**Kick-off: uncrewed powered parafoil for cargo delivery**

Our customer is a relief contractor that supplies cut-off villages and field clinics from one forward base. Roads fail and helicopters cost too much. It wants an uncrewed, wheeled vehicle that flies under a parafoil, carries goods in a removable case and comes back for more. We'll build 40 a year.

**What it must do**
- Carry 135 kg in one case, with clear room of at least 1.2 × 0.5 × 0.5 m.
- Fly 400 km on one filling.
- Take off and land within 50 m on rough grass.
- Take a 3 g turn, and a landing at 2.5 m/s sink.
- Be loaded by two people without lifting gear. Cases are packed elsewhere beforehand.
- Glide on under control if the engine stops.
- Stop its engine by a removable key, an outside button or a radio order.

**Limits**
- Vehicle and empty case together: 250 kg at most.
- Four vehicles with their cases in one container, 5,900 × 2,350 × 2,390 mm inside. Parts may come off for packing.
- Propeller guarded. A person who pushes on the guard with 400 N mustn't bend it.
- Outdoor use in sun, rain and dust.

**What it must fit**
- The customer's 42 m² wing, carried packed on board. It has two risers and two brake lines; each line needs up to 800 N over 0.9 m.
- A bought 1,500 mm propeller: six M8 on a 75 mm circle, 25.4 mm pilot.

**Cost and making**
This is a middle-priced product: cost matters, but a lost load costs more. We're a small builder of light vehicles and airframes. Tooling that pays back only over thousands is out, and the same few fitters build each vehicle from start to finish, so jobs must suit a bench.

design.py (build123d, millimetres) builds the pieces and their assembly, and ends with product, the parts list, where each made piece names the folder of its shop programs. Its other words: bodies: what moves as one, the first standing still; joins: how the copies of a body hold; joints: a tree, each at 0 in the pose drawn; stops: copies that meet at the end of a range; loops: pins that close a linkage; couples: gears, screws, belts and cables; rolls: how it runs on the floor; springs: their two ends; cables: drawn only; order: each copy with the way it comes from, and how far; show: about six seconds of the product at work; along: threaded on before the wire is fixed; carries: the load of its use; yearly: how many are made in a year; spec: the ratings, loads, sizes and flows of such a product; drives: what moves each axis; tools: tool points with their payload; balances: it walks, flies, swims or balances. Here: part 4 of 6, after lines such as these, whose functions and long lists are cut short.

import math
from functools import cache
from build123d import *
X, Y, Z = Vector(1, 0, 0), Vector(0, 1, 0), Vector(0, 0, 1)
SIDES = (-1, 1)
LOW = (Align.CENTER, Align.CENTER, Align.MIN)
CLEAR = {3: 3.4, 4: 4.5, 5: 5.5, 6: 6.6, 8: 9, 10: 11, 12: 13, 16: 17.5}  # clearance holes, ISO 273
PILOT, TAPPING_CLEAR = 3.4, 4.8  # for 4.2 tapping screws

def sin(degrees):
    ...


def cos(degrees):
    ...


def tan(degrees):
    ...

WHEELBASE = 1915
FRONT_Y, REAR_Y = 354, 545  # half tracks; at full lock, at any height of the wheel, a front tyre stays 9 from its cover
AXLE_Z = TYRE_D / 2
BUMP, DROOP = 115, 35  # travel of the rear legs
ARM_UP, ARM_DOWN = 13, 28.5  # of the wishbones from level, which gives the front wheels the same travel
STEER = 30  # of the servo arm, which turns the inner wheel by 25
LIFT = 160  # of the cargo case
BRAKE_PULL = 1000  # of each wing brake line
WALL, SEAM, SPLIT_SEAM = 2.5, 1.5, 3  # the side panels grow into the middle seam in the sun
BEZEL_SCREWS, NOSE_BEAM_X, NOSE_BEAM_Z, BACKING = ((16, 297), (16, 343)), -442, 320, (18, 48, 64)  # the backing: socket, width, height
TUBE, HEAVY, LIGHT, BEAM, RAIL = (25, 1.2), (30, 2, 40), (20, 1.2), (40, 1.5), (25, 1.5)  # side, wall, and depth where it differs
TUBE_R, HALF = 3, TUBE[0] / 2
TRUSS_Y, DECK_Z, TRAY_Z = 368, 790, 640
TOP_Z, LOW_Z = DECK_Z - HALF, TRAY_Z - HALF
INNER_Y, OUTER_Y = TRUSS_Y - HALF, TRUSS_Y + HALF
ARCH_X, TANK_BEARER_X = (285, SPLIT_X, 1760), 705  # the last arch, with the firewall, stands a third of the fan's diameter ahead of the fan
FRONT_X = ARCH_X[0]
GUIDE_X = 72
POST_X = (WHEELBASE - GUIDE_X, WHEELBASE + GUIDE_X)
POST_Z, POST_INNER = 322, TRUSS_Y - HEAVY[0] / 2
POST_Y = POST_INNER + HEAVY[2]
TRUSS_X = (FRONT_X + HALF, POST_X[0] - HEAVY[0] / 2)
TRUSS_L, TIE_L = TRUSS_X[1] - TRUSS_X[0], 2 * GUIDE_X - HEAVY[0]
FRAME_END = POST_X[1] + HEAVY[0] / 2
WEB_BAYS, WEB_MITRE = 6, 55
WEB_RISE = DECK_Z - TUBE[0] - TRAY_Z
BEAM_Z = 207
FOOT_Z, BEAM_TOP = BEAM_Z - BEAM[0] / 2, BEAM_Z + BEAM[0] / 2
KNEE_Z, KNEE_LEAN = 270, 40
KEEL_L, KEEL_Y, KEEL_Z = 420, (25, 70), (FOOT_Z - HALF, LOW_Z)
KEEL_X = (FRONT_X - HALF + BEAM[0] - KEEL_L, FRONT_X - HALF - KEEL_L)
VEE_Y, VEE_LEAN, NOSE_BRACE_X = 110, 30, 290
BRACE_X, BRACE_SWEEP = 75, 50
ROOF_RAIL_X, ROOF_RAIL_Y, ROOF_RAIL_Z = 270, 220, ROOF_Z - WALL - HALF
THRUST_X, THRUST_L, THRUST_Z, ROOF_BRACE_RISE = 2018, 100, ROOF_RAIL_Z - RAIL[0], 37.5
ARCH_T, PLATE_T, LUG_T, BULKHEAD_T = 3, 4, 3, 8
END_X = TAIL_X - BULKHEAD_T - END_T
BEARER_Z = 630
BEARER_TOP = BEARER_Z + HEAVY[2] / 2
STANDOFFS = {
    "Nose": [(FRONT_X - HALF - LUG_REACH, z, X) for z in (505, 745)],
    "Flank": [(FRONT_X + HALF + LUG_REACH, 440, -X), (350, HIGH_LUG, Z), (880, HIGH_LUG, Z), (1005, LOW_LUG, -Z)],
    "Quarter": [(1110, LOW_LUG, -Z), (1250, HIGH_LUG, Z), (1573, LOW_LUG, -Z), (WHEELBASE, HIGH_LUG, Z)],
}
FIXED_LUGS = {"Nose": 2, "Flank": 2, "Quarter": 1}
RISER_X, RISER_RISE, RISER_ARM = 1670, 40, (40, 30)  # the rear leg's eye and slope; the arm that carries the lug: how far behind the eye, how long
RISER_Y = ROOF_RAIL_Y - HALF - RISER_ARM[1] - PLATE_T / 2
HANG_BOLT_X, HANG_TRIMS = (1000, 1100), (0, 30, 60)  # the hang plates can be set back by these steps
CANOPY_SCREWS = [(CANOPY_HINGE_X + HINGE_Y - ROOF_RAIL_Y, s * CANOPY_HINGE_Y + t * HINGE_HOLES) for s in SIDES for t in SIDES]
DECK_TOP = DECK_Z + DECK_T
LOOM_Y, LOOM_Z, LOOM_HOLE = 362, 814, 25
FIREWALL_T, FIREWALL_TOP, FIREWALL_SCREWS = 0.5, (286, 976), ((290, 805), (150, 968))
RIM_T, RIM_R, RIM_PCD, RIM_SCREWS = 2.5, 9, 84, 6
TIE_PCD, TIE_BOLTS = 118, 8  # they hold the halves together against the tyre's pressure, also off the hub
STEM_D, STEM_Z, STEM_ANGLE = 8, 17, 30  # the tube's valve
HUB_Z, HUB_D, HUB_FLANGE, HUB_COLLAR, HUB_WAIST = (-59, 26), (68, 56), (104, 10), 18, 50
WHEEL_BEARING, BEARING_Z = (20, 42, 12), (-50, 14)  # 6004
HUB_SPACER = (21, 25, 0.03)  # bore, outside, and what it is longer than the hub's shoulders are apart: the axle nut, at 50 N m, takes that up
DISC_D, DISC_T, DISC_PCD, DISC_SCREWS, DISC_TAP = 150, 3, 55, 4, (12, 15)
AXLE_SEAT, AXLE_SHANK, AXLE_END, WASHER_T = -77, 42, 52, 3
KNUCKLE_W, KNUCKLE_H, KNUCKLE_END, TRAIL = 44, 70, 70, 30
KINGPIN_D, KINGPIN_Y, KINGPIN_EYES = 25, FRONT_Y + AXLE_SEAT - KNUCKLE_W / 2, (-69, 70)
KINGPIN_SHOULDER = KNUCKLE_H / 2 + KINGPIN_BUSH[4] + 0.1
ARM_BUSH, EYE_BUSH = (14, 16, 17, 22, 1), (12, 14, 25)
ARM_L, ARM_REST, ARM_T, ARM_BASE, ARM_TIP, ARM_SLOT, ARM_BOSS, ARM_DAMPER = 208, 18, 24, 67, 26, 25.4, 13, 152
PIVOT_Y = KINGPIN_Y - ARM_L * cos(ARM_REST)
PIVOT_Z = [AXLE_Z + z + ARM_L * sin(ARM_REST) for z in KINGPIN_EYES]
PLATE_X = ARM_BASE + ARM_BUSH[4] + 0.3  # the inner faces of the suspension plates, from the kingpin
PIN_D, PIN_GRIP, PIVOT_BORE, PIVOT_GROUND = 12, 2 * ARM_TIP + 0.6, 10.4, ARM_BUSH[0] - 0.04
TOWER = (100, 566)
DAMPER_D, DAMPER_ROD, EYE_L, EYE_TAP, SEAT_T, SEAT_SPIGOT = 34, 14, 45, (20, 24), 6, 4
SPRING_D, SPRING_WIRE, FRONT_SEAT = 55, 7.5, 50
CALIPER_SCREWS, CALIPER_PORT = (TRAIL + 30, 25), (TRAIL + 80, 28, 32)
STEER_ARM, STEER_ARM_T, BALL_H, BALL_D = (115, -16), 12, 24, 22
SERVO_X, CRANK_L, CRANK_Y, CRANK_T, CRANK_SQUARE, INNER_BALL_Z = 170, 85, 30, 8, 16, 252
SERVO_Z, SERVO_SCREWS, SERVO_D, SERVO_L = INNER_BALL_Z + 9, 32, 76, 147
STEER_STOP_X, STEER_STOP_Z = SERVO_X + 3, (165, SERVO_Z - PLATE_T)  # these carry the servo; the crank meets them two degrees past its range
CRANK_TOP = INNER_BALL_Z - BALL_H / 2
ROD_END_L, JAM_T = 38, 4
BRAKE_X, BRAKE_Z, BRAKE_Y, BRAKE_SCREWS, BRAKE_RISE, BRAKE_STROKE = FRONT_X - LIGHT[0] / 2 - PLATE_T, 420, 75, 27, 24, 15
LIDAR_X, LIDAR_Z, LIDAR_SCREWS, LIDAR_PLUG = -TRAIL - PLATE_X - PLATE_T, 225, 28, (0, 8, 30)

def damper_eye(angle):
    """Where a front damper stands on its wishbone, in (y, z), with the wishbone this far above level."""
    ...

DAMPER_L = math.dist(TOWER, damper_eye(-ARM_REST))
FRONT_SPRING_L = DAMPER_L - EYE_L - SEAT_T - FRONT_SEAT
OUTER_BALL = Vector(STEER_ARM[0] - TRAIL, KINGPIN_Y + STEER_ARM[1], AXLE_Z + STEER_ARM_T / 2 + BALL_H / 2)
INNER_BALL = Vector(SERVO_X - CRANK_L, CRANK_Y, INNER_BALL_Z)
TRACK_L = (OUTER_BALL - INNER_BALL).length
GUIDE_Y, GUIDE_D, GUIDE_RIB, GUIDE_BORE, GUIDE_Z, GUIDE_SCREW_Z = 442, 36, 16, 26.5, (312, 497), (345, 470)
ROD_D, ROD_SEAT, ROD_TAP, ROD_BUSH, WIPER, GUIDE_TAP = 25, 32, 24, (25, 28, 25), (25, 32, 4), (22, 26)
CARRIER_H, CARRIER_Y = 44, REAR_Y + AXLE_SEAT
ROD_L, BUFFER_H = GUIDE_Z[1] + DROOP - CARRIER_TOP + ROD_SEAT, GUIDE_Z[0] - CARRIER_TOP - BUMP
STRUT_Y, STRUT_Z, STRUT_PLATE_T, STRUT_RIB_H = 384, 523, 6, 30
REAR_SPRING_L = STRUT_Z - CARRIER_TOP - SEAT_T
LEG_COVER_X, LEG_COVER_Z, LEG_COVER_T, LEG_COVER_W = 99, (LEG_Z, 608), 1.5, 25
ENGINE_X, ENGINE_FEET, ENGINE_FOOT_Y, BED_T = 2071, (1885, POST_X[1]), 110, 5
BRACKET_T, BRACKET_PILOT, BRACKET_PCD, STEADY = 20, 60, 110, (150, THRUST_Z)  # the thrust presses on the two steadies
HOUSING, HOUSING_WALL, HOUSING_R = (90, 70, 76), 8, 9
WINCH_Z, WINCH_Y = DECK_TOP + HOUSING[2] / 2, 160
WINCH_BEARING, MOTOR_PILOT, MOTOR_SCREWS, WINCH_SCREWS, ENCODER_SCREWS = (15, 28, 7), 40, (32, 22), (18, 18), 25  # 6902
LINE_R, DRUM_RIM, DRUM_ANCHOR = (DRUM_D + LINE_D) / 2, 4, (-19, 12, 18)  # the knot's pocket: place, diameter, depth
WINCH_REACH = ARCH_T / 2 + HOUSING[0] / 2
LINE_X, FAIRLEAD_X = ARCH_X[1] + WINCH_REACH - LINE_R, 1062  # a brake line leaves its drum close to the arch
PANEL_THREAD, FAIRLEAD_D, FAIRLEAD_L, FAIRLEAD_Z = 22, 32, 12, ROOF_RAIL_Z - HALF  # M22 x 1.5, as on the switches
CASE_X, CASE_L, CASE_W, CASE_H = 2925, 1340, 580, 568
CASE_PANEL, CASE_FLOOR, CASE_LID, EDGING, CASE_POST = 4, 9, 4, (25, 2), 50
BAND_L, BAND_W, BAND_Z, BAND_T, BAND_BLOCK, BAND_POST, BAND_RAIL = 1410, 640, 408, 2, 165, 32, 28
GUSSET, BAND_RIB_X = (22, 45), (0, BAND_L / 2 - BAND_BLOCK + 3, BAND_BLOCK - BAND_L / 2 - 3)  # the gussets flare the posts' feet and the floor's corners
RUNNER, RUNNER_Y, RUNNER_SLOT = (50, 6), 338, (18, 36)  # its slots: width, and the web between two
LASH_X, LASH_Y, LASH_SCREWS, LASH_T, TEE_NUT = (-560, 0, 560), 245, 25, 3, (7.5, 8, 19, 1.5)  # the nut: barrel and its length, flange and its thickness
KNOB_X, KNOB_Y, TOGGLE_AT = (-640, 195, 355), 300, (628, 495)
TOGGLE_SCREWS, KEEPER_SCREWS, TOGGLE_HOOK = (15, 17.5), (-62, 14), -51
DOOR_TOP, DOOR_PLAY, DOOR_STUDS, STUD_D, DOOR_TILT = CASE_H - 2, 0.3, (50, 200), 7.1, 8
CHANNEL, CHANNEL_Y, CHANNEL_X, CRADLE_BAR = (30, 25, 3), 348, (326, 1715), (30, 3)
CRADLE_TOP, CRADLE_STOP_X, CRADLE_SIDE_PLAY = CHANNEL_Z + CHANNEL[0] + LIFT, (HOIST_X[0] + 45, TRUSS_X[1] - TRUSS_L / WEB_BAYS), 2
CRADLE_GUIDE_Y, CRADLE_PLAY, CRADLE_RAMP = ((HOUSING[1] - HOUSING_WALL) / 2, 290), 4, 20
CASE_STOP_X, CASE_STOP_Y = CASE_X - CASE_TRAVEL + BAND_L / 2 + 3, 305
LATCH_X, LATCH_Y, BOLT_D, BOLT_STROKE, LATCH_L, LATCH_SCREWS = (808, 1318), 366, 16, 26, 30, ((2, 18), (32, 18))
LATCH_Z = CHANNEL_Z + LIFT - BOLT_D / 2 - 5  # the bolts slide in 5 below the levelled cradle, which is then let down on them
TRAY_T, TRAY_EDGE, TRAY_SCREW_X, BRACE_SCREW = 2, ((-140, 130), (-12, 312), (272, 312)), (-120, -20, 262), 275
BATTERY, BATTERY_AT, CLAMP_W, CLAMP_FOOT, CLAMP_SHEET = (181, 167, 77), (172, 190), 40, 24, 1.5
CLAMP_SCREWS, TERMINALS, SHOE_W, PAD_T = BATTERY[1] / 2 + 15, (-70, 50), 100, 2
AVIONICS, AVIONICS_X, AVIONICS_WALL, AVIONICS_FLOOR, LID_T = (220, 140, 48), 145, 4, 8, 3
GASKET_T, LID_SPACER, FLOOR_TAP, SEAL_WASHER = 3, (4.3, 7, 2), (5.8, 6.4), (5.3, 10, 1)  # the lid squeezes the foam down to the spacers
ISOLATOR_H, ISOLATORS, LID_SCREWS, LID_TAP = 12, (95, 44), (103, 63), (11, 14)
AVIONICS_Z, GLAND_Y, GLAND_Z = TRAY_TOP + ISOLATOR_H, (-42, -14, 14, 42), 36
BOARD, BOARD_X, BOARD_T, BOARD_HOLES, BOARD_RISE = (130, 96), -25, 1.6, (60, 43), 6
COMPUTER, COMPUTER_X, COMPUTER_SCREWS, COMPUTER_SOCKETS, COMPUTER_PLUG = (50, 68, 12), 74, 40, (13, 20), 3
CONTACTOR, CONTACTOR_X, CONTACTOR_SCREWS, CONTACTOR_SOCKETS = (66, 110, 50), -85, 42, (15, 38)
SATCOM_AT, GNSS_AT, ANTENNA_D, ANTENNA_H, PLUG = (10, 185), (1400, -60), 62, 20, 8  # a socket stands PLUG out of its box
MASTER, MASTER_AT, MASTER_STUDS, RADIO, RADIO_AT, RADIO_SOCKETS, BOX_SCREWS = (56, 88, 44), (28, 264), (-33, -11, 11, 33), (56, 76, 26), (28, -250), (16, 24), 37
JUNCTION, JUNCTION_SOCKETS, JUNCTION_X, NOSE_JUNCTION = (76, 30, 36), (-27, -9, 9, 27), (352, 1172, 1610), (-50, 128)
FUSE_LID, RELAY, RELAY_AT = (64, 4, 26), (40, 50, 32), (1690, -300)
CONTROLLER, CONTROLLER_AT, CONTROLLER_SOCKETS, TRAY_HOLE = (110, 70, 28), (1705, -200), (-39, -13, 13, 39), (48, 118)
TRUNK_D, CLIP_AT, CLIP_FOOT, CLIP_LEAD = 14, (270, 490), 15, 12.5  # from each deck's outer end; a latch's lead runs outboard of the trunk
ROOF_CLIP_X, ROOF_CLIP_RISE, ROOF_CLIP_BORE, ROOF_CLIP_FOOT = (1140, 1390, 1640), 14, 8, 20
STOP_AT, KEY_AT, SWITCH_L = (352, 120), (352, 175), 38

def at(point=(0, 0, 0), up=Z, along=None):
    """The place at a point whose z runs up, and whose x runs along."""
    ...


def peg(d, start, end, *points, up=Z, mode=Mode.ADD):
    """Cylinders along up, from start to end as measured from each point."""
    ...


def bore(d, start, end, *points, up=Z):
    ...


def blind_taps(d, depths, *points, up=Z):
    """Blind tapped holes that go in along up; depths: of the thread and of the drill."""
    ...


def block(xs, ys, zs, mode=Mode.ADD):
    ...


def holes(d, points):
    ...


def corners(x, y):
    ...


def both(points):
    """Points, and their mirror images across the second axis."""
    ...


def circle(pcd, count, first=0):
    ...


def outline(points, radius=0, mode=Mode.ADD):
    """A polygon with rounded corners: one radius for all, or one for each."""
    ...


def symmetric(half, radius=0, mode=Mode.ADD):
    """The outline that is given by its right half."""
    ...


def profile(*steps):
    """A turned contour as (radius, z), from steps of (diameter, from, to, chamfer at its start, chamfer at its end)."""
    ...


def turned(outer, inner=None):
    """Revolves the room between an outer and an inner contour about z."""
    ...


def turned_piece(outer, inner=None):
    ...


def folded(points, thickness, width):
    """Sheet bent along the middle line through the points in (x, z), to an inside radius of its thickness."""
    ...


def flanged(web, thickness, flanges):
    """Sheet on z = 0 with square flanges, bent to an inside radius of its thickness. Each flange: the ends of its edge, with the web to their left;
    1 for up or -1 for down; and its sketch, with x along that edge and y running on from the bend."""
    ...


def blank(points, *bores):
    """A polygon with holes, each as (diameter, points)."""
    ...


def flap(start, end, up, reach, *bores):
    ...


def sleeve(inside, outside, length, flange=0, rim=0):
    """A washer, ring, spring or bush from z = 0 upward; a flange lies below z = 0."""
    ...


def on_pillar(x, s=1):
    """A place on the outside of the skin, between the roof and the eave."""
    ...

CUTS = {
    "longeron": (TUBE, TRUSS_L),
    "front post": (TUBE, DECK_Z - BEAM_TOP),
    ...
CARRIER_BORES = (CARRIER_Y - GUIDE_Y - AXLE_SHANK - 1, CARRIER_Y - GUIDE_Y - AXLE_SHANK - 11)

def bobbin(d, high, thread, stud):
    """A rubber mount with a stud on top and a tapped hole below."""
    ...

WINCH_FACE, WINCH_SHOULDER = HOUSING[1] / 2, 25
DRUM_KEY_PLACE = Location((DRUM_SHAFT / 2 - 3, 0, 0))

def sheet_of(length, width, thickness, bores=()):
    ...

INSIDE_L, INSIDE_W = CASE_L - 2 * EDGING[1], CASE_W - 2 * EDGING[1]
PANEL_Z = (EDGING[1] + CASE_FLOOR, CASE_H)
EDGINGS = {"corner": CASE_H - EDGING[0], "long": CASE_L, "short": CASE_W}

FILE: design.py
def make_tee_nut():
    """Driven in from below the floor, whose underside is at z = 0."""
    barrel, long, flange, thick = TEE_NUT
    return sleeve(6, barrel, long + thick, flange, thick)


def make_case_side():
    return sheet_of(INSIDE_L, PANEL_Z[1] - PANEL_Z[0], CASE_PANEL)


DOOR_Z = (BAND_Z + DOOR_TOP) / 2


def make_case_end():
    """A door's panel; its foot stands on the floor behind the edging."""
    high, wide = DOOR_TOP - PANEL_Z[0], CASE_W - 2 * (EDGING[0] + DOOR_PLAY)
    return sheet_of(wide, high, CASE_PANEL, [(CLEAR[5], [(y, DOOR_Z + z - PANEL_Z[0] - high / 2) for z, y in corners(*DOOR_STUDS)])])


def make_case_lid():
    return sheet_of(BAND_L, 2 * KNOB_Y + 32, CASE_LID, [(CLEAR[6], [(x, s * KNOB_Y) for x in KNOB_X for s in SIDES])])


def edging(name):
    """Angle along z, with its corner on the axis; those round the floor are mitred."""
    leg, wall = EDGING
    with BuildPart() as part:
        with BuildSketch():
            outline([(0, 0), (leg, 0), (leg, wall), (wall, wall), (wall, leg), (0, leg)])
        extrude(amount=EDGINGS[name])
        if name != "corner":
            split(bisect_by=Plane((0, 0, 0), z_dir=Z - Y))
            split(bisect_by=Plane((0, 0, EDGINGS[name]), z_dir=-Z - Y))
    return part.part


def make_corner_edging():
    return edging("corner")


def make_long_edging():
    return edging("long")


def make_short_edging():
    return edging("short")


def make_case_post():
    half, (wide, high) = EDGINGS["corner"] / 2, GUSSET
    with BuildPart() as part:
        with BuildSketch():
            symmetric([(CASE_POST / 2 + wide, -half), (CASE_POST / 2, high - half), (CASE_POST / 2, half)], (0, 20, 0))
        extrude(amount=EDGING[1])
    return part.part


def make_case_gusset():
    """Its origin is the corner between two edgings."""
    wide, high = GUSSET
    with BuildPart() as part:
        with BuildSketch():
            outline([(0, 0), (wide + 3, 0), (wide + 3, 3), (3, high + 3), (0, high + 3)])
        extrude(amount=EDGING[1])
    return part.part


def make_band_rib():
    """Closes a side band at the end of a window, and stiffens it under the runner; y runs in from the band's web."""
    half, deep = (CASE_H - BAND_Z) / 2 - BAND_T, (BAND_W - CASE_W) / 2 - BAND_T
    with BuildPart() as part:
        with BuildSketch():
            symmetric([(half, 0), (half, deep)], (BAND_T + 1, 0))
        extrude(amount=BAND_T)
    return part.part


SIDE_BAND_LINE = [(s * (CASE_H - BAND_Z - BAND_T) / 2, z) for s in SIDES for z in (BAND_T / 2, (BAND_W - CASE_W) / 2)[::s]]


def make_side_band():
    """A channel along the top of the case, with its flanges toward z; y runs along the case. Holes clear the tips of the lid's knobs."""
    with BuildPart() as part:
        folded(SIDE_BAND_LINE, BAND_T, CASE_L)
        with BuildSketch():
            half, near, far, (wide, high) = (CASE_H - BAND_Z) / 2 - BAND_RAIL, BAND_POST / 2, BAND_L / 2 - BAND_BLOCK, GUSSET
            for s in SIDES:
                outline([(x, s * y) for x, y in ((half, near), (half, far), (-half, far), (-half, near + wide), (high - half, near))], 5)
        extrude(amount=BAND_T, mode=Mode.SUBTRACT)
        (x, z), (u, v) = TOGGLE_AT, TOGGLE_SCREWS
        bore(PILOT, 0, BAND_T, *[(z + a - (BAND_Z + CASE_H) / 2, b) for a, b in corners(v, x - u)])
        bore(CLEAR[8], 0, CASE_H - BAND_Z, *[(0, s * x, BAND_W / 2 - KNOB_Y) for x in KNOB_X for s in SIDES], up=X)
    return part.part


def end_band_sheet():
    """x runs up and y across the case; the flanges at its ends carry the keepers."""
    x, y, reach = (DOOR_TOP - BAND_Z) / 2 - 2 * BAND_T, BAND_W / 2 - 2 * BAND_T, (BAND_L - CASE_L) / 2 - 2 * BAND_T
    (u, v), rise = KEEPER_SCREWS, TOGGLE_AT[1] - DOOR_Z
    web = blank([(x, -y), (x, y), (-x, y), (-x, -y)], (STUD_D, corners(*DOOR_STUDS)))
    flanges = [flap((s * x, -s * y), (s * x, s * y), 1, reach) for s in SIDES]
    for s in SIDES:
        pilots = [(x - s * rise + t * v, BAND_L / 2 - 2 * BAND_T - TOGGLE_AT[0] + u) for t in SIDES]
        flanges.append(flap((s * x, s * y), (-s * x, s * y), 1, reach, (PILOT, pilots)))
    return web, BAND_T, flanges


def make_end_band():
    """The head of a door, which the toggle latches draw against the side bands."""
    with BuildPart() as part:
        flanged(*end_band_sheet())
    return part.part


STUD_L = (BAND_L - INSIDE_L) / 2


def make_runner():
    """Slots lighten it where it lies on the side band, under the lid."""
    (first, second, third), (wide, web), y = KNOB_X, RUNNER_SLOT, KNOB_Y - RUNNER_Y + RUNNER[0] / 2
    webs = [first + k * (second - first) / 5 for k in range(5)] + [second + k * (third - second) for k in range(4)]
    with BuildPart() as part:
        with BuildSketch():
            Rectangle(BAND_L, RUNNER[0])
            holes(6, [(x, y) for x in KNOB_X])
            for start, end in zip(webs, webs[1:]):
                with Locations(((start + end) / 2, y + 3)):
                    SlotOverall(end - start - web, wide, mode=Mode.SUBTRACT)
        extrude(amount=RUNNER[1])
    return part.part


def make_lid_knob():
    return turned_piece([*profile((6, -CASE_LID - RUNNER[1], 0, 0.5), (28, 0, 2)), (4, 12)])


def make_toggle_latch():
    # Drawn shut and in one piece, with its hook behind the keeper
    with BuildPart() as part:
        with BuildSketch():
            RectangleRounded(64, 44, 8)
            holes(TAPPING_CLEAR, [(TOGGLE_SCREWS[0], s * TOGGLE_SCREWS[1]) for s in SIDES])
        extrude(amount=2)
        with BuildSketch(Plane.XY.offset(2)):
            outline([(-56, -9), (20, -13), (58, -6), (58, 6), (20, 13), (-56, 9)], 4)
        extrude(amount=9)
        peg(9, -22, 22, (-12, 0, 6.5), up=Y)
        block((TOGGLE_HOOK, -34), (-15, 15), (2, 7), Mode.SUBTRACT)
    return part.part


def make_toggle_keeper():
    """In the frame of its latch."""
    with BuildPart() as part:
        with BuildSketch():
            with Locations((KEEPER_SCREWS[0] + 3, 0)):
                RectangleRounded(26, 42, 5)
            holes(TAPPING_CLEAR, [(KEEPER_SCREWS[0], s * KEEPER_SCREWS[1]) for s in SIDES])
        extrude(amount=2)
        block((TOGGLE_HOOK, TOGGLE_HOOK + 3), (-8, 8), (2, 6.5))
    return part.part

# ---------------------------------------------------------------- electrics
def tray_nuts():
    clamps = [(BATTERY_AT[0], s * BATTERY_AT[1] + t * CLAMP_SCREWS) for s in SIDES for t in SIDES]
    boxes = [(x + s * apart, y) for x, y, apart in ((CONTACTOR_X, 0, CONTACTOR_SCREWS), (*MASTER_AT, BOX_SCREWS), (*RADIO_AT, BOX_SCREWS)) for s in SIDES]
    return [(AVIONICS_X + x, y) for x, y in corners(*ISOLATORS)], clamps, boxes


def tray_screws():
    brace = Vector(BRACE_X, KEEL_Y[1] + HALF) + X.rotate(Axis.Z, BRACE_SWEEP) * BRACE_SCREW
    return [(x, s * y) for x, y in [*[(x, KEEL_Y[1]) for x in TRAY_SCREW_X], (brace.X, brace.Y)] for s in SIDES]


def make_tray():
    with BuildPart() as part:
        with BuildSketch():
            outline([*TRAY_EDGE, *[(x, -y) for x, y in TRAY_EDGE[::-1]]], 10)
            holes(TAPPING_CLEAR, tray_screws())
            holes(6.4, [point for points in tray_nuts() for point in points])
            holes(LOOM_HOLE, [(TRAY_HOLE[0], s * TRAY_HOLE[1]) for s in SIDES])
        extrude(amount=TRAY_T)
    return part.part


def make_battery():
    long, wide, high = BATTERY
    with BuildPart() as part:
        with BuildSketch():
            RectangleRounded(long, wide, 5)
        extrude(amount=high)
        peg(14, high, high + PLUG, *[(TERMINALS[0], s * TERMINALS[1]) for s in SIDES])
    return part.part


CLAMP_LEG = BATTERY[1] / 2 + PAD_T + CLAMP_SHEET / 2
CLAMP_LINE = [
    (s * y, z) for s in SIDES
    for y, z in ((BATTERY[1] / 2 + CLAMP_FOOT, CLAMP_SHEET / 2), (CLAMP_LEG, CLAMP_SHEET / 2), (CLAMP_LEG, BATTERY[2] + PAD_T + 1.5 * CLAMP_SHEET))[::-s]
]


SHOE_LINE = [(s * (BATTERY[0] / 2 + 2.5), z) for s in SIDES for z in (20, CLAMP_SHEET / 2)[::-s]]


def make_battery_shoe():
    with BuildPart() as part:
        folded(SHOE_LINE, CLAMP_SHEET, SHOE_W)
    return part.part


def make_battery_pad():
    """Lines the clamp, and is drawn as squeezed on the battery, whose top is at z = 0."""
    half = BATTERY[1] / 2
    with BuildPart() as part:
        with BuildSketch(Plane.YZ):
            symmetric([(half + PAD_T, -50), (half + PAD_T, PAD_T)], (0, CLAMP_SHEET))
            symmetric([(half, -50), (half, 0)], mode=Mode.SUBTRACT)
        extrude(amount=CLAMP_W / 2, both=True)
    return part.part


def make_battery_clamp():
    with BuildPart() as part:
        folded(CLAMP_LINE, CLAMP_SHEET, CLAMP_W)
        bore(CLEAR[5] + 0.5, 0, CLAMP_SHEET, *both([(CLAMP_SCREWS, 0)]))
    return part.part


def avionics_pocket():
    """The room in the avionics case; the corners stay thick for the lid's screws."""
    (x, y), (u, v) = (size / 2 - AVIONICS_WALL for size in AVIONICS[:2]), (at - 11 for at in LID_SCREWS)
    with BuildSketch() as sketch:
        quarter = [(x, v - 2), (u - 2, y)]
        symmetric([(a, -b) for a, b in quarter[::-1]] + quarter, 8)
    return sketch.sketch


def avionics_bosses():
    return [(BOARD_X + x, y) for x, y in corners(*BOARD_HOLES)]


def floor_taps():
    return [(x, y, AVIONICS_FLOOR) for x, y in avionics_bosses() + [(COMPUTER_X, s * COMPUTER_SCREWS) for s in SIDES]]


def make_avionics_case():
    long, wide, high = AVIONICS
    with BuildPart() as part:
        with BuildSketch():
            RectangleRounded(long, wide, 7)
        extrude(amount=high)
        extrude(Plane.XY.offset(AVIONICS_FLOOR) * avionics_pocket(), high, mode=Mode.SUBTRACT)
        blind_taps(4, LID_TAP, *[(x, y, high) for x, y in corners(*LID_SCREWS)], up=-Z)
        bore(CLEAR[5], 0, AVIONICS_FLOOR, *corners(*ISOLATORS))
        blind_taps(3, FLOOR_TAP, *floor_taps(), up=-Z)
        bore(16, -long / 2, 0, *[(0, y, GLAND_Z) for y in GLAND_Y], up=X)
    return part.part


def make_avionics_gasket():
    with BuildPart() as part:
        with BuildSketch():
            RectangleRounded(*AVIONICS[:2], 7)
            add(avionics_pocket(), mode=Mode.SUBTRACT)
            holes(LID_SPACER[1] + 0.2, corners(*LID_SCREWS))
        extrude(amount=GASKET_T)
    return part.part


def make_avionics_lid():
    with BuildPart() as part:
        with BuildSketch():
            RectangleRounded(*AVIONICS[:2], 7)
            holes(CLEAR[4], corners(*LID_SCREWS))
        extrude(amount=LID_T)
    return part.part


def make_isolator():
    return bobbin(20, ISOLATOR_H, 5, 7)


def make_power_board():
    return sheet_of(*BOARD, BOARD_T, [(3.2, corners(*BOARD_HOLES))])


def make_board_spacer():
    return sleeve(3.2, 6, BOARD_RISE)


def boxed_unit(size, ears, hole, sockets=()):
    """A bought box on z = 0, with two ears and its sockets as (point, way)."""
    with BuildPart() as part:
        with BuildSketch():
            RectangleRounded(*size[:2], 4)
        extrude(amount=size[2])
        if ears:
            with BuildSketch():
                SlotCenterToCenter(2 * Vector(ears).length, 4 * hole, rotation=90 * (ears[0] == 0))
                holes(hole, [Vector(ears) * s for s in SIDES])
            extrude(amount=3)
        for point, way in sockets:
            peg(14, 0, PLUG, point, up=way)
    return part.part


def make_flight_computer():
    with BuildPart() as part:
        add(boxed_unit(COMPUTER, (0, COMPUTER_SCREWS), CLEAR[3]))
        peg(10, COMPUTER[2], COMPUTER[2] + COMPUTER_PLUG, *corners(*COMPUTER_SOCKETS))
    return part.part


def make_master_switch():
    """Its key and its charging socket are reached under the canopy."""
    high = MASTER[2]
    with BuildPart() as part:
        add(boxed_unit(MASTER, (BOX_SCREWS, 0), CLEAR[5], [((MASTER[0] / 2 - 10, y, high), Z) for y in MASTER_STUDS]))
        peg(24, high, high + 10, (-12, -22), (-12, 22))
        block((-14, -10), (-38, -6), (high + 10, high + 26))
    return part.part


def make_radio():
    with BuildPart() as part:
        add(boxed_unit(RADIO, (BOX_SCREWS, 0), CLEAR[5], [((x, y, RADIO[2]), Z) for x, y in corners(*RADIO_SOCKETS)]))
        peg(8, RADIO[2], RADIO[2] + 85, (-RADIO_SOCKETS[0], 0))
    return part.part


def make_contactor_box():
    return boxed_unit(CONTACTOR, (CONTACTOR_SCREWS, 0), CLEAR[5], [((i * CONTACTOR_SOCKETS[0], j * CONTACTOR_SOCKETS[1], CONTACTOR[2]), Z) for i in SIDES for j in (-1, 0, 1)])


def make_junction_box():
    """The fuses of its branches lie under the lid on its +y side, which faces outboard."""
    (long, wide, high), (lid_l, lid_t, lid_h) = JUNCTION, FUSE_LID
    with BuildPart() as part:
        add(boxed_unit(JUNCTION, None, 0, [*[((s * long / 2, 0, LOOM_Z - DECK_TOP), X * s) for s in SIDES], *[((x, 0, high), Z) for x in JUNCTION_SOCKETS]]))
        block((-lid_l / 2, lid_l / 2), (wide / 2, wide / 2 + lid_t), ((high - lid_h) / 2, (high + lid_h) / 2))
    return part.part


def make_ignition_relay():
    return boxed_unit(RELAY, None, 0, [((0, -RELAY[1] / 2, LOOM_Z - DECK_TOP), -Y), ((0, 0, RELAY[2]), Z)])


def make_engine_controller():
    return boxed_unit(CONTROLLER, None, 0, [((x, 0, CONTROLLER[2]), Z) for x in CONTROLLER_SOCKETS])


def make_lidar():
    with BuildPart() as part:
        add(boxed_unit((40, 44, 30), (LIDAR_SCREWS, 0), CLEAR[4], [(LIDAR_PLUG, Z)]))
        peg(15, -30, -22, *[(s * 9, 0, 18) for s in SIDES], up=Y)
    return part.part


def make_antenna():
    return turned_piece(profile((ANTENNA_D, 0, ANTENNA_H, 0, 7)))


def make_stop_button():
    return turned_piece(profile((PANEL_THREAD, -SWITCH_L, 0, 1), (29, 0, 3), (16, 3, 8), (36, 8, 17, 0, 4)))


def make_key_switch():
    with BuildPart() as part:
        turned(profile((PANEL_THREAD, -SWITCH_L, 0, 1), (29, 0, 4, 0, 1)))
        block((-10, 10), (-1.5, 1.5), (4, 16))
    return part.part


def make_cable_clip():
    rise = LOOM_Z - DECK_TOP
    with BuildPart() as part:
        block((-7, 7), (-CLIP_FOOT - 6, 8), (0, 2))
        bore(TAPPING_CLEAR, 0, 2, (0, -CLIP_FOOT))
        block((-4, 4), (-2, 2), (2, rise))
        peg(TRUNK_D + 5, -4, 4, (0, 0, rise), up=X)
        peg(8, -4, 4, (0, CLIP_LEAD, rise), up=X)
        bore(TRUNK_D + 1, -4, 4, (0, 0, rise), up=X)
        bore(5, -4, 4, (0, CLIP_LEAD, rise), up=X)
    return part.part


def make_roof_clip():
    """Its foot lies on z = 0, and its eye runs along x."""
    with BuildPart() as part:
        Box(ROOF_CLIP_FOOT, ROOF_CLIP_FOOT, 2, align=LOW)
        block((-4, 4), (-2, 2), (2, ROOF_CLIP_RISE))
        peg(ROOF_CLIP_BORE + 3, -4, 4, (0, 0, ROOF_CLIP_RISE), up=X)
        bore(ROOF_CLIP_BORE, -4, 4, (0, 0, ROOF_CLIP_RISE), up=X)
    return part.part


def make_grommet(wall=ARCH_T, lip=2):
    return turned_piece(profile((LOOM_HOLE + 3, -lip, 0), (LOOM_HOLE, 0, wall), (LOOM_HOLE + 3, wall, wall + lip)), profile((LOOM_HOLE - 7, -lip, wall + lip)))


def make_thin_grommet():
    return make_grommet(FIREWALL_T, 3)


def make_tray_grommet():
    return make_grommet(TRAY_T)


# ---------------------------------------------------------------- where the copies go, and in which order
PLACES, BODIES, JOINS, JOINTS, STOPS, LOOPS, SPRINGS = {}, {"frame": []}, [], [], [], [], []
SIDE_NAMES = {-1: "left", 1: "right"}
LOCKED, PATCHED = ", thread lock", ", nylon patch"  # the patch is for screws in the plastic roof and among the electronics


def numbers(vector):
    return [round(v, 4) + 0.0 for v in Vector(vector)]


def across(x, z=0):
    """The place of a plate that is drawn in (y, z)."""
    return at((x, 0, z), X, Y)


def join(how, copies, *others):
    """Joins each of the copies to each of the others."""
    JOINS.extend([copy, other, how] for copy in copies for group in others for other in group)


class Bench:
    """The steps that build one group. Places and ways are given in the group's own frame."""

    def __init__(self, name, frame=Location(), body="frame"):
        self.name, self.frame, self.body, self.steps = name, frame, body, []

    def point(self, point):
        return numbers((self.frame * Location(point)).position)

    def way(self, way):
        return numbers(Vector(self.point(way)) - self.frame.position)

    def lay(self, name, place, body=None):
        PLACES.setdefault(name, []).append(self.frame * place)
        copy = f"{name}-{len(PLACES[name])}"
        BODIES.setdefault(body or self.body, []).append(copy)
        return copy

    def step(self, copies, way, travel):
        """A way is a direction, a list of straight moves, or the word for what is formed in place."""
        if not self.steps:
            self.steps.append({"put": copies})
        elif isinstance(way, str):
            self.steps.append({"put": copies, "in_place": way})
        elif isinstance(way, list):
            self.steps.append({"put": copies, "path": [self.way(move) for move in way]})
        else:
            self.steps.append({"put": copies, "from": self.way(Vector(way).normalized()), "travel": travel})
        return list(copies)

    def put(self, name, *places, way=None, travel=60, body=None):
        """Copies that come the same way: along their own z, if none is given."""
        return self.step([self.lay(name, place, body) for place in places], way or Plane(places[0]).z_dir, travel)

    def unit(self, *parts, way=Z, travel=60):
        """The parts of one bought unit, each as (name, place, body)."""
        return self.step([self.lay(*part) for part in parts], way, travel)

    def screws(self, d, length, up, *points, head="Cap", lock=LOCKED, body=None, aside=()):
        """aside: the further moves that lead out, where the straight way doesn't."""
        name = f"{head} screw M{d}x{length}{lock}" if d else "Tapping screw" if length == 13 else "Long tapping screw"
        return self.put(name, *[at(point, up) for point in points], way=aside and [up * (length + 2), *aside], travel=length + 2, body=body)

    def bolts(self, d, length, up, grip, *points, head="Cap", body=None, aside=(), nut_aside=()):
        """Screws that go through this much metal, with lock nuts behind it."""
        self.screws(d, length, up, *points, head=head, lock="", body=body, aside=aside)
        tip = length - grip + 1
        self.put(f"Lock nut M{d}", *[at(Vector(point) - up * grip, -up) for point in points], way=nut_aside and [-up * tip, *nut_aside], travel=tip, body=body)

    def bearing(self, name, z, way, inner, outer):
        return self.unit((f"{name} inner", Location((0, 0, z)), inner), (f"{name} outer", Location((0, 0, z)), outer), way=way)

    def take(self, bench, way, travel=100):
        self.steps.append({"group": bench.name, "steps": bench.steps})
        first = len(self.steps) == 1
        self.step([f"@{bench.name}"], way, travel)
        if first:
            self.steps[-1] = {"put": [f"@{bench.name}"]}


def joint(name, kind, on, moves, point, axis, span=None, **words):
    JOINTS.append({"name": name, "type": kind, "on": on, "moves": moves, "at": numbers(point), "axis": numbers(axis), **({"range": span} if span else {}), **words})


def build_truss(s):
    """One side of the frame, welded flat on a table."""
    side, y, post_y = Bench(f"{SIDE_NAMES[s]} truss"), s * TRUSS_Y, s * (POST_INNER + POST_Y) / 2
    low, top = side.put("Longeron", *[at((TRUSS_X[0], y, z), X, Z * s) for z in (LOW_Z, TOP_Z)])
    front = side.put("Front post", Location((FRONT_X, y, BEAM_TOP)), way=-X)
    posts = side.put("Leg post", Location((POST_X[0], post_y, POST_Z)), way=X)
    join("weld", [low, top], front, posts)
    pitch = TRUSS_L / WEB_BAYS
    for bay in range(WEB_BAYS):
        lean = -1 if bay % 2 else 1
        x = TRUSS_X[0] + (bay + 0.5) * pitch - lean * WEB_RISE * tan(WEB_MITRE) / 2
        join("weld", side.put("Diagonal", at((x, y, TRAY_Z), Z.rotate(Axis.Y, lean * WEB_MITRE), X * lean), way=Y * s), [low, top])
    join("weld", side.put("Knee brace", at((TRUSS_X[0], y, KNEE_Z), Z.rotate(Axis.Y, KNEE_LEAN), X), way=Y * s), front, [low])
    ties = side.put("Leg tie", *[at((WHEELBASE - TIE_L / 2, y, z), X, Z * s) for z in (LOW_Z, TOP_Z)], way=X)
    ties += side.put("Strut plate", at((WHEELBASE, s * STRUT_Y, STRUT_Z), Z, X * s), way=X)
    ties += side.put("Strut rib", at((WHEELBASE, s * INNER_Y, STRUT_Z + STRUT_PLATE_T + STRUT_RIB_H / 2), Y * s), way=X)
    join("weld", ties[-1:], ties[-2:-1])
    posts += side.put("Leg post", Location((POST_X[1], post_y, POST_Z)), way=X)
    join("weld", ties, posts)
    for x, post in zip(POST_X, posts):
        join("weld", side.put("Post sleeve", *[at((x, post_y - HEAVY[2] / 2, z), Y) for z in GUIDE_SCREW_Z]), [post])
    for kind, lugs in STANDOFFS.items():
        for k, (x, z, way) in enumerate(lugs):
            tube = front if way.X else ties[1:2] if x > TRUSS_X[1] else [top] if way.Z > 0 else [low]
            join("weld", side.put("Lug" if k < FIXED_LUGS[kind] else "Slotted lug", at((x, s * OUTER_Y, z), Y * s, way)), tube)
    cheeks = [latch_place(x, s) * Location((0, 0, z)) for x in LATCH_X for z in (-LUG_T, LATCH_L)]
    join("weld", side.put("Latch lug", *cheeks, way=Y * s), [top])
    stops = [at((x - s * LUG_T / 2, s * CHANNEL_Y, CRADLE_TOP), X * s, Y * s) for x in CRADLE_STOP_X]
    join("weld", side.put("Cradle stop", *stops, way=-Y * s), [top])
    return side, front, posts, top


def latch_place(x, s):
    return at((x - s * LATCH_L / 2, s * LATCH_Y, LATCH_Z), X * s, Y * s)


def build_rail(s):
    """A roof rail with its two arms, welded on the bench."""
    side, face = Bench(f"{SIDE_NAMES[s]} roof rail"), s * (ROOF_RAIL_Y - HALF)
    rail = side.put("Roof rail", at((ROOF_RAIL_X, s * ROOF_RAIL_Y, ROOF_RAIL_Z), X, Z))
    arms = [side.put(name, at((x, face, ROOF_RAIL_Z), -Y * s, Z))[0] for name, x in (("Hinge arm", CANOPY_SCREWS[0][0]), ("Riser arm", RISER_X + RISER_ARM[0]))]
    join("weld", arms, rail)
    join("weld", side.put("Riser lug", at((RISER_X, s * RISER_Y + PLATE_T / 2, ROOF_RAIL_Z), -Y, X), way=-Y * s), arms[1:])
    return side, rail


def build_frame():
    frame = Bench("frame")
    trusses = [build_truss(s) for s in SIDES]
    fronts, tops = [truss[1][0] for truss in trusses], [truss[3] for truss in trusses]
    frame.take(trusses[0][0], Z)
    spots = [(FRONT_X, LOW_Z), *[(x, TOP_Z) for x in (*ARCH_X, TANK_BEARER_X)]]
    crosses = frame.put("Cross tube", *[at((x, -INNER_Y, z), Y, -X) for x, z in spots], way=Y)
    bearers = [frame.put(name, at((x, -POST_INNER, BEARER_Z), Y, -X))[0] for name, x in zip(("Front bearer", "Engine bearer"), POST_X)]
    join("weld", frame.put("Post sleeve", *[Location((POST_X[1], s * ENGINE_FOOT_Y, BEARER_TOP - HEAVY[2])) for s in SIDES]), bearers[1:])
    frame.take(trusses[1][0], Y)
    join("weld", crosses[:2], fronts)
    join("weld", crosses[2:], tops)
    for k, bearer in enumerate(bearers):
        join("weld", [bearer], [truss[2][k] for truss in trusses])
    beam = frame.put("Foot beam", at((FRONT_X - HALF + BEAM[0] / 2, -OUTER_Y, BEAM_Z), Y, -X), way=-Z)
    join("weld", beam, fronts)
    vees = [frame.put("Vee brace", at((FRONT_X, s * VEE_Y, BEAM_TOP), Z.rotate(Axis.X, -s * VEE_LEAN), Y * s), way=-X)[0] for s in SIDES]
    join("weld", vees, beam, crosses[:1])
    join("weld", frame.put("Brake bar", across(BRAKE_X, BRAKE_Z), way=-X), vees)
    riser = frame.put("Servo riser", Location((FRONT_X - HALF + BEAM[0] / 2, 0, BEAM_TOP)), way=-X)
    plate = frame.put("Servo plate", Location((SERVO_X, 0, STEER_STOP_Z[1])), way=[Z * 5, -X * 80])
    join("weld", riser, beam, plate)
    lower, upper = (frame.put("Keel tube", *[at((x, s * y, z), X, Z) for s in SIDES], way=-X) for x, y, z in zip(KEEL_X, KEEL_Y, KEEL_Z))
    join("weld", lower, beam)
    join("weld", upper, crosses[:1])
    for s, keel, low in zip(SIDES, upper, lower):
        brace = at((NOSE_BRACE_X, s * KEEL_Y[1], BEAM_TOP), Z.rotate(Axis.Y, -VEE_LEAN), -X)
        join("weld", frame.put("Vee brace", brace, way=-X), [keel], beam)
        stop = Location((STEER_STOP_X, s * (KEEL_Y[0] + HALF + LIGHT[0] / 2), STEER_STOP_Z[0]))
        join("weld", frame.put("Steering stop", stop, way=Y * s), [low], plate)
    for s, keel in zip(SIDES, upper):
        brace = at((BRACE_X, s * (KEEL_Y[1] + HALF), TRAY_Z - LIGHT[0] / 2), X.rotate(Axis.Z, s * BRACE_SWEEP), Y * s)
        join("weld", frame.put("Plan brace", brace, way=Z), [keel], crosses[:1])
    plates = frame.put("Suspension plate", across(PLATE_X - TRAIL), way=-X, travel=250)
    for x in (ARM_TIP - PLATE_T, -ARM_TIP):
        join("weld", frame.put("Tower", across(x - TRAIL), way=-Z), upper)
    plates += frame.put("Suspension plate", across(-PLATE_X - PLATE_T - TRAIL), way=-X)
    nose_beam = frame.put("Nose beam", at((NOSE_BEAM_X, 0, NOSE_BEAM_Z), X, Y), way=-X, travel=180)
    join("weld", plates, lower, upper, nose_beam)
    join("weld", frame.put("Bed rail", *[Location((0, s * ENGINE_FOOT_Y, BEARER_TOP)) for s in SIDES]), bearers)
    for x, t, cross in ((ARCH_X[0], 1, crosses[1]), (ARCH_X[2], -1, crosses[3])):
        guides = [at((x + t * HALF, s * y + t * LUG_T / 2, DECK_Z), -Y * t, X * t) for y in CRADLE_GUIDE_Y for s in SIDES]
        join("weld", frame.put("Cradle guide", *guides, way=X * t), [cross])
    stops = [at((ARCH_X[2] - HALF, s * CASE_STOP_Y + PLATE_T / 2, TOP_Z - HALF), -Y, X) for s in SIDES]
    join("weld", frame.put("Case stop", *stops, way=-Z), crosses[3:4])
    arches = [frame.put(name, across(x - ARCH_T / 2), way=Z)[0] for name, x in zip(("End arch", "Arch", "End arch"), ARCH_X)]
    for arch, cross in zip(arches, crosses[1:]):
        join("weld", [arch], [cross])
    for arch, x in zip(arches, ARCH_X[:2]):
        join("weld", frame.put("Pillar lug", *[on_pillar(x, s) * Location((0, 0, -WALL - LUG_T)) for s in SIDES], way=Z), [arch])
    rails = []
    for side, rail in map(build_rail, SIDES):
        frame.take(side, Z, 60)
        rails += rail
    struts = frame.put("Tail strut", *[at((FRAME_END, s * ROOF_RAIL_Y, BEARER_Z), X, -Y) for s in SIDES])
    join("weld", rails, arches)
    for s, rail in zip(SIDES, rails):
        join("weld", frame.put("Rail sleeve", *[at((x, s * (ROOF_RAIL_Y - HALF), ROOF_RAIL_Z), Y * s) for x in HANG_BOLT_X]), [rail])
        bracket = at((FAIRLEAD_X, s * WINCH_Y, FAIRLEAD_Z - PLATE_T * (s > 0)), Z * s)
        join("weld", frame.put("Fairlead bracket", bracket, way=X), [rail], arches[1:2])
        arm = frame.put("Thrust arm", at((THRUST_X + HALF, s * (ROOF_RAIL_Y + HALF), THRUST_Z), -Y * s, X), way=-Z)
        join("weld", arm, [rail])
        join("weld", frame.put("Rail sleeve", at((THRUST_X, s * STEADY[0], THRUST_Z), X)), arm)
        way = X.rotate(Axis.Y, -ROOF_BRACE_RISE)
        foot = Vector(THRUST_X, s * ROOF_RAIL_Y, THRUST_Z - 1.5) - way * CUTS["roof brace"][1]
        join("weld", frame.put("Roof brace", at(foot, way, Z), way=Y * s), arm, crosses[3:4])
    join("weld", struts, bearers[1:])
    for tube, (z, s) in zip(struts + rails, [(z, s) for z in (BEARER_Z, ROOF_RAIL_Z) for s in SIDES]):
        join("weld", frame.put("End plate", at((END_X, s * ROOF_RAIL_Y, z), X, Y)), [tube])
    return frame, crosses, tops, arches, rails, nose_beam


def fit_wheel(bench, place, name, carrier):
    """Builds a wheel and puts it on its axle, which belongs to the carrier's body."""
    wheel, rim = Bench(name, bench.frame * place, name), Bench(f"{name} rim", bench.frame * place, name)
    hub = wheel.put("Hub", Location())
    join("press", wheel.bearing("Wheel bearing", BEARING_Z[0], -Z, carrier, name)[1:], hub)
    wheel.put("Hub spacer", Location((0, 0, BEARING_Z[0] + WHEEL_BEARING[2] - HUB_SPACER[2] / 2)), travel=70, body=carrier)
    join("press", wheel.bearing("Wheel bearing", BEARING_Z[1], Z, carrier, name)[1:], hub)
    if "front" in name:
        wheel.put("Brake disc", at((0, 0, HUB_Z[0]), -Z))
        wheel.screws(5, 12, -Z, *[(x, y, HUB_Z[0] - DISC_T) for x, y in circle(DISC_PCD, DISC_SCREWS)], head="Button")
    tyre = rim.put("Tyre", Location())
    for s in SIDES:
        rim.put("Rim half", at(up=Z * s))
    rim.bolts(6, 16, Z, 2 * RIM_T, *[(x, y, RIM_T) for x, y in circle(TIE_PCD, TIE_BOLTS)])
    inward = -X.rotate(Axis.Z, STEM_ANGLE)
    join("glue", rim.put("Valve stem", Rotation(0, 0, STEM_ANGLE), way=[inward * 6, Z * 40]), tyre)
    wheel.take(rim, Z)
    wheel.screws(6, 14, Z, *[(x, y, RIM_T) for x, y in circle(RIM_PCD, RIM_SCREWS)])
    out = Plane(place).z_dir
    bench.take(wheel, out, 130)
    bench.put("Axle washer", place * Location((0, 0, HUB_Z[1])), body=carrier)
    bench.put("Lock nut M16", place * Location((0, 0, HUB_Z[1] + WASHER_T)), body=carrier)
    joint(name, "hinge", carrier, name, wheel.point((0, 0, 0)), Y)
    return [name, *tyre]


def fit_pin(bench, y, z, body):
    """A clevis pin of the front suspension, with its E-clip."""
    place = at((0.3 - TRAIL - PIN_GRIP / 2, y, z), X, Y * math.copysign(-1, y))
    pin = bench.put("Short pin", place, way=-X, travel=PIN_GRIP + 8, body=body)
    join("snap", bench.put("E-clip", place * Location((0, 0, PIN_GRIP + 0.02)), way=Y * math.copysign(1, y), travel=20, body=body), pin)


def fit_front_corner(shop, s):
    side = SIDE_NAMES[s]
    arms, kingpin, knuckle = (f"{side} lower wishbone", f"{side} upper wishbone"), f"{side} kingpin", f"{side} knuckle"
    tube, rod, out = f"{side} damper", f"{side} damper rod", Vector(0, s * cos(ARM_REST), -sin(ARM_REST))
    for arm, z in zip(arms, PIVOT_Z):
        bench = Bench(arm, at((-TRAIL, s * PIVOT_Y, z), (X * s).cross(out), X * s), arm)
        wishbone = bench.put("Wishbone", Location())
        for t in SIDES:
            join("press", bench.put("Wishbone bush", at((t * ARM_BASE, 0, 0), -X * t), way=X * t), wishbone)
        bench.put("Pivot sleeve", at((-PLATE_X, 0, 0), X), travel=2 * PLATE_X + 5, body="frame")
        shop.take(bench, out, 120)
        shop.bolts(10, 160, -X, 2 * (PLATE_X + PLATE_T), (-TRAIL - PLATE_X - PLATE_T, s * PIVOT_Y, z))

    head, foot = (Vector(-TRAIL, s * y, z) for y, z in (TOWER, damper_eye(-ARM_REST)))
    strut = Bench(tube, at(head, foot - head), rod)
    strut.unit(("Front damper", Location(), tube), ("Front damper rod", Location(), rod))
    spring = strut.put("Front spring", Location((0, 0, FRONT_SEAT)), travel=280, body="frame")
    strut.put("Spring seat", at((0, 0, DAMPER_L - EYE_L), -Z), way=Z)
    eye = strut.put("Damper eye", at((0, 0, DAMPER_L), -Z), way=Z)
    join("press", strut.put("Eye bush", at((-EYE_BUSH[2] / 2, 0, DAMPER_L), X)), eye)
    shop.take(strut, out, 130)
    fit_pin(shop, head.Y, head.Z, "frame")
    fit_pin(shop, foot.Y, foot.Z, arms[1])
    SPRINGS.append({"copy": spring[0], "from": [tube, strut.point((0, 0, FRONT_SEAT))], "to": [rod, strut.point((0, 0, FRONT_SEAT + FRONT_SPRING_L))]})

    corner, turned_over = Bench(knuckle, Location((-TRAIL, s * KINGPIN_Y, AXLE_Z)), knuckle), at(up=Z * s)
    block_ = corner.put("Knuckle", turned_over)
    for t in SIDES:
        join("press", corner.put("Kingpin bush", at((0, 0, t * KNUCKLE_H / 2), -Z * t), way=Z * t), block_)
    pin = corner.put("Kingpin", Location(), travel=130, body=kingpin)
    join("snap", corner.put("Circlip", Location((0, 0, -KINGPIN_SHOULDER - 1.25)), way=-Z, body=kingpin), pin)
    join("press", corner.put("Eye bush", *[at((-EYE_BUSH[2] / 2, 0, z), X) for z in KINGPIN_EYES], way=-X, body=kingpin), pin)
    hub, inboard = at((TRAIL, s * (FRONT_Y - KINGPIN_Y), 0), Y * s), -s * KNUCKLE_W / 2
    corner.put("Axle", hub)
    corner.put("End washer", at((TRAIL, inboard, 0), -Y * s))
    corner.screws(10, 25, -Y * s, (TRAIL, inboard - s * WASHER_T, 0))
    wheel = fit_wheel(corner, hub, f"{side} front wheel", knuckle)
    corner.put("Caliper", turned_over, way=X, travel=130)
    corner.screws(6, 55, -Y * s, *[(CALIPER_SCREWS[0], inboard, t * CALIPER_SCREWS[1]) for t in SIDES])
    shop.take(corner, out, 60)
    for arm, z in zip(arms, KINGPIN_EYES):
        fit_pin(shop, s * KINGPIN_Y, AXLE_Z + z, arm)

    swing = [ARM_REST - ARM_DOWN, ARM_REST + ARM_UP]
    first = len(JOINTS) - 1
    joint(f"{side} front suspension", "hinge", "frame", arms[1], (-TRAIL, s * PIVOT_Y, PIVOT_Z[1]), X * s, swing)
    joint(arms[0], "hinge", "frame", arms[0], (-TRAIL, s * PIVOT_Y, PIVOT_Z[0]), X * s)
    joint(kingpin, "hinge", arms[1], kingpin, corner.point((0, 0, KINGPIN_EYES[1])), X)
    joint(f"{side} steering", "hinge", kingpin, knuckle, corner.point((0, 0, 0)), Z)
    joint(tube, "hinge", "frame", tube, head, X)
    stroke = [round(math.dist(TOWER, damper_eye(angle)) - DAMPER_L + spare, 1) for angle, spare in ((ARM_UP, -1), (-ARM_DOWN, 1))]
    joint(rod, "slide", tube, rod, head, (foot - head).normalized(), stroke)
    JOINTS.append(JOINTS.pop(first))
    LOOPS.append({"between": [kingpin, arms[0]], "at": corner.point((0, 0, KINGPIN_EYES[0])), "axis": [1, 0, 0]})
    LOOPS.append({"between": [rod, arms[1]], "at": numbers(foot), "axis": [1, 0, 0]})
    return wheel


def fit_steering(shop):
    place = Location((SERVO_X, 0, SERVO_Z))
    shop.unit(("Steering servo", place, "frame"), ("Steering servo shaft", place, "steering crank"), way=[Z * 32, -X * 60, Y * 150])
    shop.bolts(6, 20, Z, 8 + PLATE_T, *[(SERVO_X + x, y, SERVO_Z + 8) for x, y in corners(SERVO_SCREWS, SERVO_SCREWS)])
    under = CRANK_TOP - CRANK_T
    shop.put("Steering crank", Location((SERVO_X, 0, under)), way=[-Z * 10, -X * 26, Y * 130], body="steering crank")
    shop.put("End washer", at((SERVO_X, 0, under), -Z), way=-X, body="steering crank")
    shop.screws(10, 20, -Z, (SERVO_X, 0, under - WASHER_T), body="steering crank")
    joint("steering", "hinge", "frame", "steering crank", (SERVO_X, 0, SERVO_Z), Z, [-STEER, STEER])
    for s in SIDES:
        name, knuckle = f"{SIDE_NAMES[s]} track rod", f"{SIDE_NAMES[s]} knuckle"
        inner, outer = (Vector(ball.X, s * ball.Y, ball.Z) for ball in (INNER_BALL, OUTER_BALL))
        rod = Bench(name, at(inner, outer - inner, Z), name)
        rod.put("Track rod", Location())
        for ball, body, end in ((inner, "steering crank", Location()), (outer, knuckle, at((0, 0, TRACK_L), -Z))):
            way = -Plane(end).z_dir
            rod.put("Thin nut M8", end * Location((0, 0, ROD_END_L)), way=way)
            rod.unit(("Rod end", end, name), ("Rod end ball", rod.frame.inverse() * Location(ball), body), way=way)
        shop.take(rod, Z, 60)
        shop.screws(8, 35, Z, inner + Z * BALL_H / 2, body="steering crank")
        shop.screws(8, 35, Z, outer + Z * BALL_H / 2, body=knuckle)
        joint(name, "ball", "steering crank", name, inner, (outer - inner).normalized())
        LOOPS.append({"between": [name, knuckle], "type": "ball", "at": numbers(outer)})

    master, actuator = (at((BRAKE_X, s * BRAKE_Y, BRAKE_Z), -X, Y) for s in SIDES)
    shop.put("Master cylinder", master, way=-Y, travel=150)
    shop.unit(("Brake actuator", actuator, "frame"), ("Brake actuator rod", actuator, "brake rod"), way=Y, travel=150)
    shop.bolts(6, 20, X, 6 + PLATE_T, *[(BRAKE_X + PLATE_T, y, BRAKE_Z + z) for y, z in corners(BRAKE_Y, BRAKE_SCREWS)])
    joint("wheel brake", "slide", "frame", "brake rod", (BRAKE_X - BRAKE_RISE, 0, BRAKE_Z), -Y, [0, BRAKE_STROKE])


def fit_rear_strut(shop, s):
    leg = f"{SIDE_NAMES[s]} leg"
    strut = Bench(f"{leg} strut", at((WHEELBASE, s * STRUT_Y, STRUT_Z), -Z))
    strut.unit(("Rear damper", Location(), "frame"), ("Rear damper rod", Location(), leg))
    spring = strut.put("Rear spring", Location(), travel=400, body=leg)
    strut.put("Spring seat", at((0, 0, REAR_SPRING_L + SEAT_T), -Z), way=Z, travel=80, body=leg)
    shop.take(strut, -Z, 230)
    shop.put("Lock nut M12", Location((WHEELBASE, s * STRUT_Y, STRUT_Z + STRUT_PLATE_T)), travel=22)
    SPRINGS.append({"copy": spring[0], "from": ["frame", strut.point((0, 0, 0))], "to": [leg, strut.point((0, 0, REAR_SPRING_L))]})

def fit_rear_leg(shop, s):
    name = f"{SIDE_NAMES[s]} leg"
    joint(f"{SIDE_NAMES[s]} rear suspension", "slide", "frame", name, (WHEELBASE, s * GUIDE_Y, AXLE_Z), Z, [-DROOP, BUMP])
    leg, rods = Bench(name, at((WHEELBASE, s * GUIDE_Y, AXLE_Z), Z, X * s), name), both([(GUIDE_X, 0)])
    top, foot = CARRIER_H / 2 - ROD_SEAT + ROD_L, GUIDE_Z[0] - AXLE_Z
    leg.put("Carrier", Location())
    pillars = leg.put("Leg rod", *[Location((x, y, CARRIER_H / 2 - ROD_SEAT)) for x, y in rods])
    leg.screws(16, 30, -Z, *[(x, y, -CARRIER_H / 2) for x, y in rods])
    buffers = leg.put("Buffer", *[Location((x, y, CARRIER_H / 2)) for x, y in rods], travel=ROD_L)
    for buffer, pillar in zip(buffers, pillars):
        join("press", [buffer], [pillar])
    guides = []
    for k, (x, y) in enumerate(rods):
        guide = Bench(f"{name} guide {k + 1}", leg.frame * Location((x, y, foot)))
        guides += guide.put("Guide", Location())
        for z, way in ((0, Z), (GUIDE_Z[1] - GUIDE_Z[0], -Z)):
            for piece, deep in (("Guide bush", WIPER[2]), ("Wiper", 0)):
                join("press", guide.put(piece, at(Z * z + way * deep, way), way=-way), guides[-1:])
        leg.take(guide, Z, 230)
    washers = leg.put("Rod washer", *[Location((x, y, top)) for x, y in rods])
    leg.screws(16, 20, Z, *[(x, y, top + WASHER_T) for x, y in rods])
    hub = at((0, REAR_Y - GUIDE_Y, 0), Y)
    leg.put("Axle", hub)
    leg.put(f"Cap screw M10x30{LOCKED}", at((0, CARRIER_BORES[1], 0), -Y), travel=90)
    wheel = fit_wheel(leg, hub, f"{SIDE_NAMES[s]} rear wheel", name)
    shop.take(leg, -Z, 240)
    shop.put("Lock nut M12", at((WHEELBASE, s * STRUT_Y, AXLE_Z - CARRIER_H / 2), -Z), body=name)
    inside = s * (POST_INNER - LEG_COVER_T)
    shop.put("Leg cover", at((WHEELBASE, inside, sum(LEG_COVER_Z) / 2), Y * s, -X * s), way=-Y * s)
    shop.screws(8, 60, -Y * s, *[(x, inside, z) for x in POST_X for z in GUIDE_SCREW_Z], head="Button")
    for value, copies in ((BUMP, buffers), (-DROOP, washers)):
        STOPS.append({"joint": f"{SIDE_NAMES[s]} rear suspension", "at": value, "between": [copies[0], guides[0]]})
    return wheel


WINCHES = {
    "left wing brake": at((ARCH_X[1] + WINCH_REACH, -WINCH_Y, WINCH_Z), -Y, X),
    "right wing brake": at((ARCH_X[1] + WINCH_REACH, WINCH_Y, WINCH_Z), Y, X),
    "front hoist": at((ARCH_X[0] + WINCH_REACH, 0, WINCH_Z), Y, X),
    "rear hoist": at((ARCH_X[2] - WINCH_REACH, 0, WINCH_Z), Y, -X),
}


def fit_winch(shop, name):
    drum, motor = f"{name} drum", "Hoist motor" if "hoist" in name else "Winch motor"
    winch, drive = Bench(name, WINCHES[name]), Bench(f"{name} motor", WINCHES[name])
    housing = winch.put("Winch housing", Location())
    join("press", winch.bearing("Winch bearing", 1 - WINCH_FACE, Z, drum, "frame")[1:], housing)
    winch.put("Drum", Location(), way=Y, travel=80, body=drum)
    drive.unit((motor, Location((0, 0, WINCH_FACE)), "frame"), (f"{motor} shaft", Location(), drum))
    drive.put("Drum key", DRUM_KEY_PLACE, way=X, body=drum)
    winch.take(drive, Z, 80)
    winch.screws(5, 16, Z, *[(x, y, WINCH_FACE + 8) for x, y in corners(*MOTOR_SCREWS)])
    winch.put("Encoder", at((0, 0, -WINCH_FACE), -Z))
    winch.screws(4, 12, -Z, *[(s * ENCODER_SCREWS, 0, -WINCH_FACE - 4) for s in SIDES])
    away = Plane(WINCHES[name]).x_dir
    shop.take(winch, away, 60)
    behind = HOUSING[0] / 2 + ARCH_T + FIREWALL_T * (name == "rear hoist")
    shop.screws(6, 12, -away, *[winch.point((-behind, y, z)) for z, y in corners(*WINCH_SCREWS)])
    travel = round(math.degrees((LIFT if "hoist" in name else BRAKE_PULL) / LINE_R), 1)
    joint(name, "hinge", "frame", drum, winch.point((0, 0, 0)), -Y * away.X, [0, travel])
    return travel
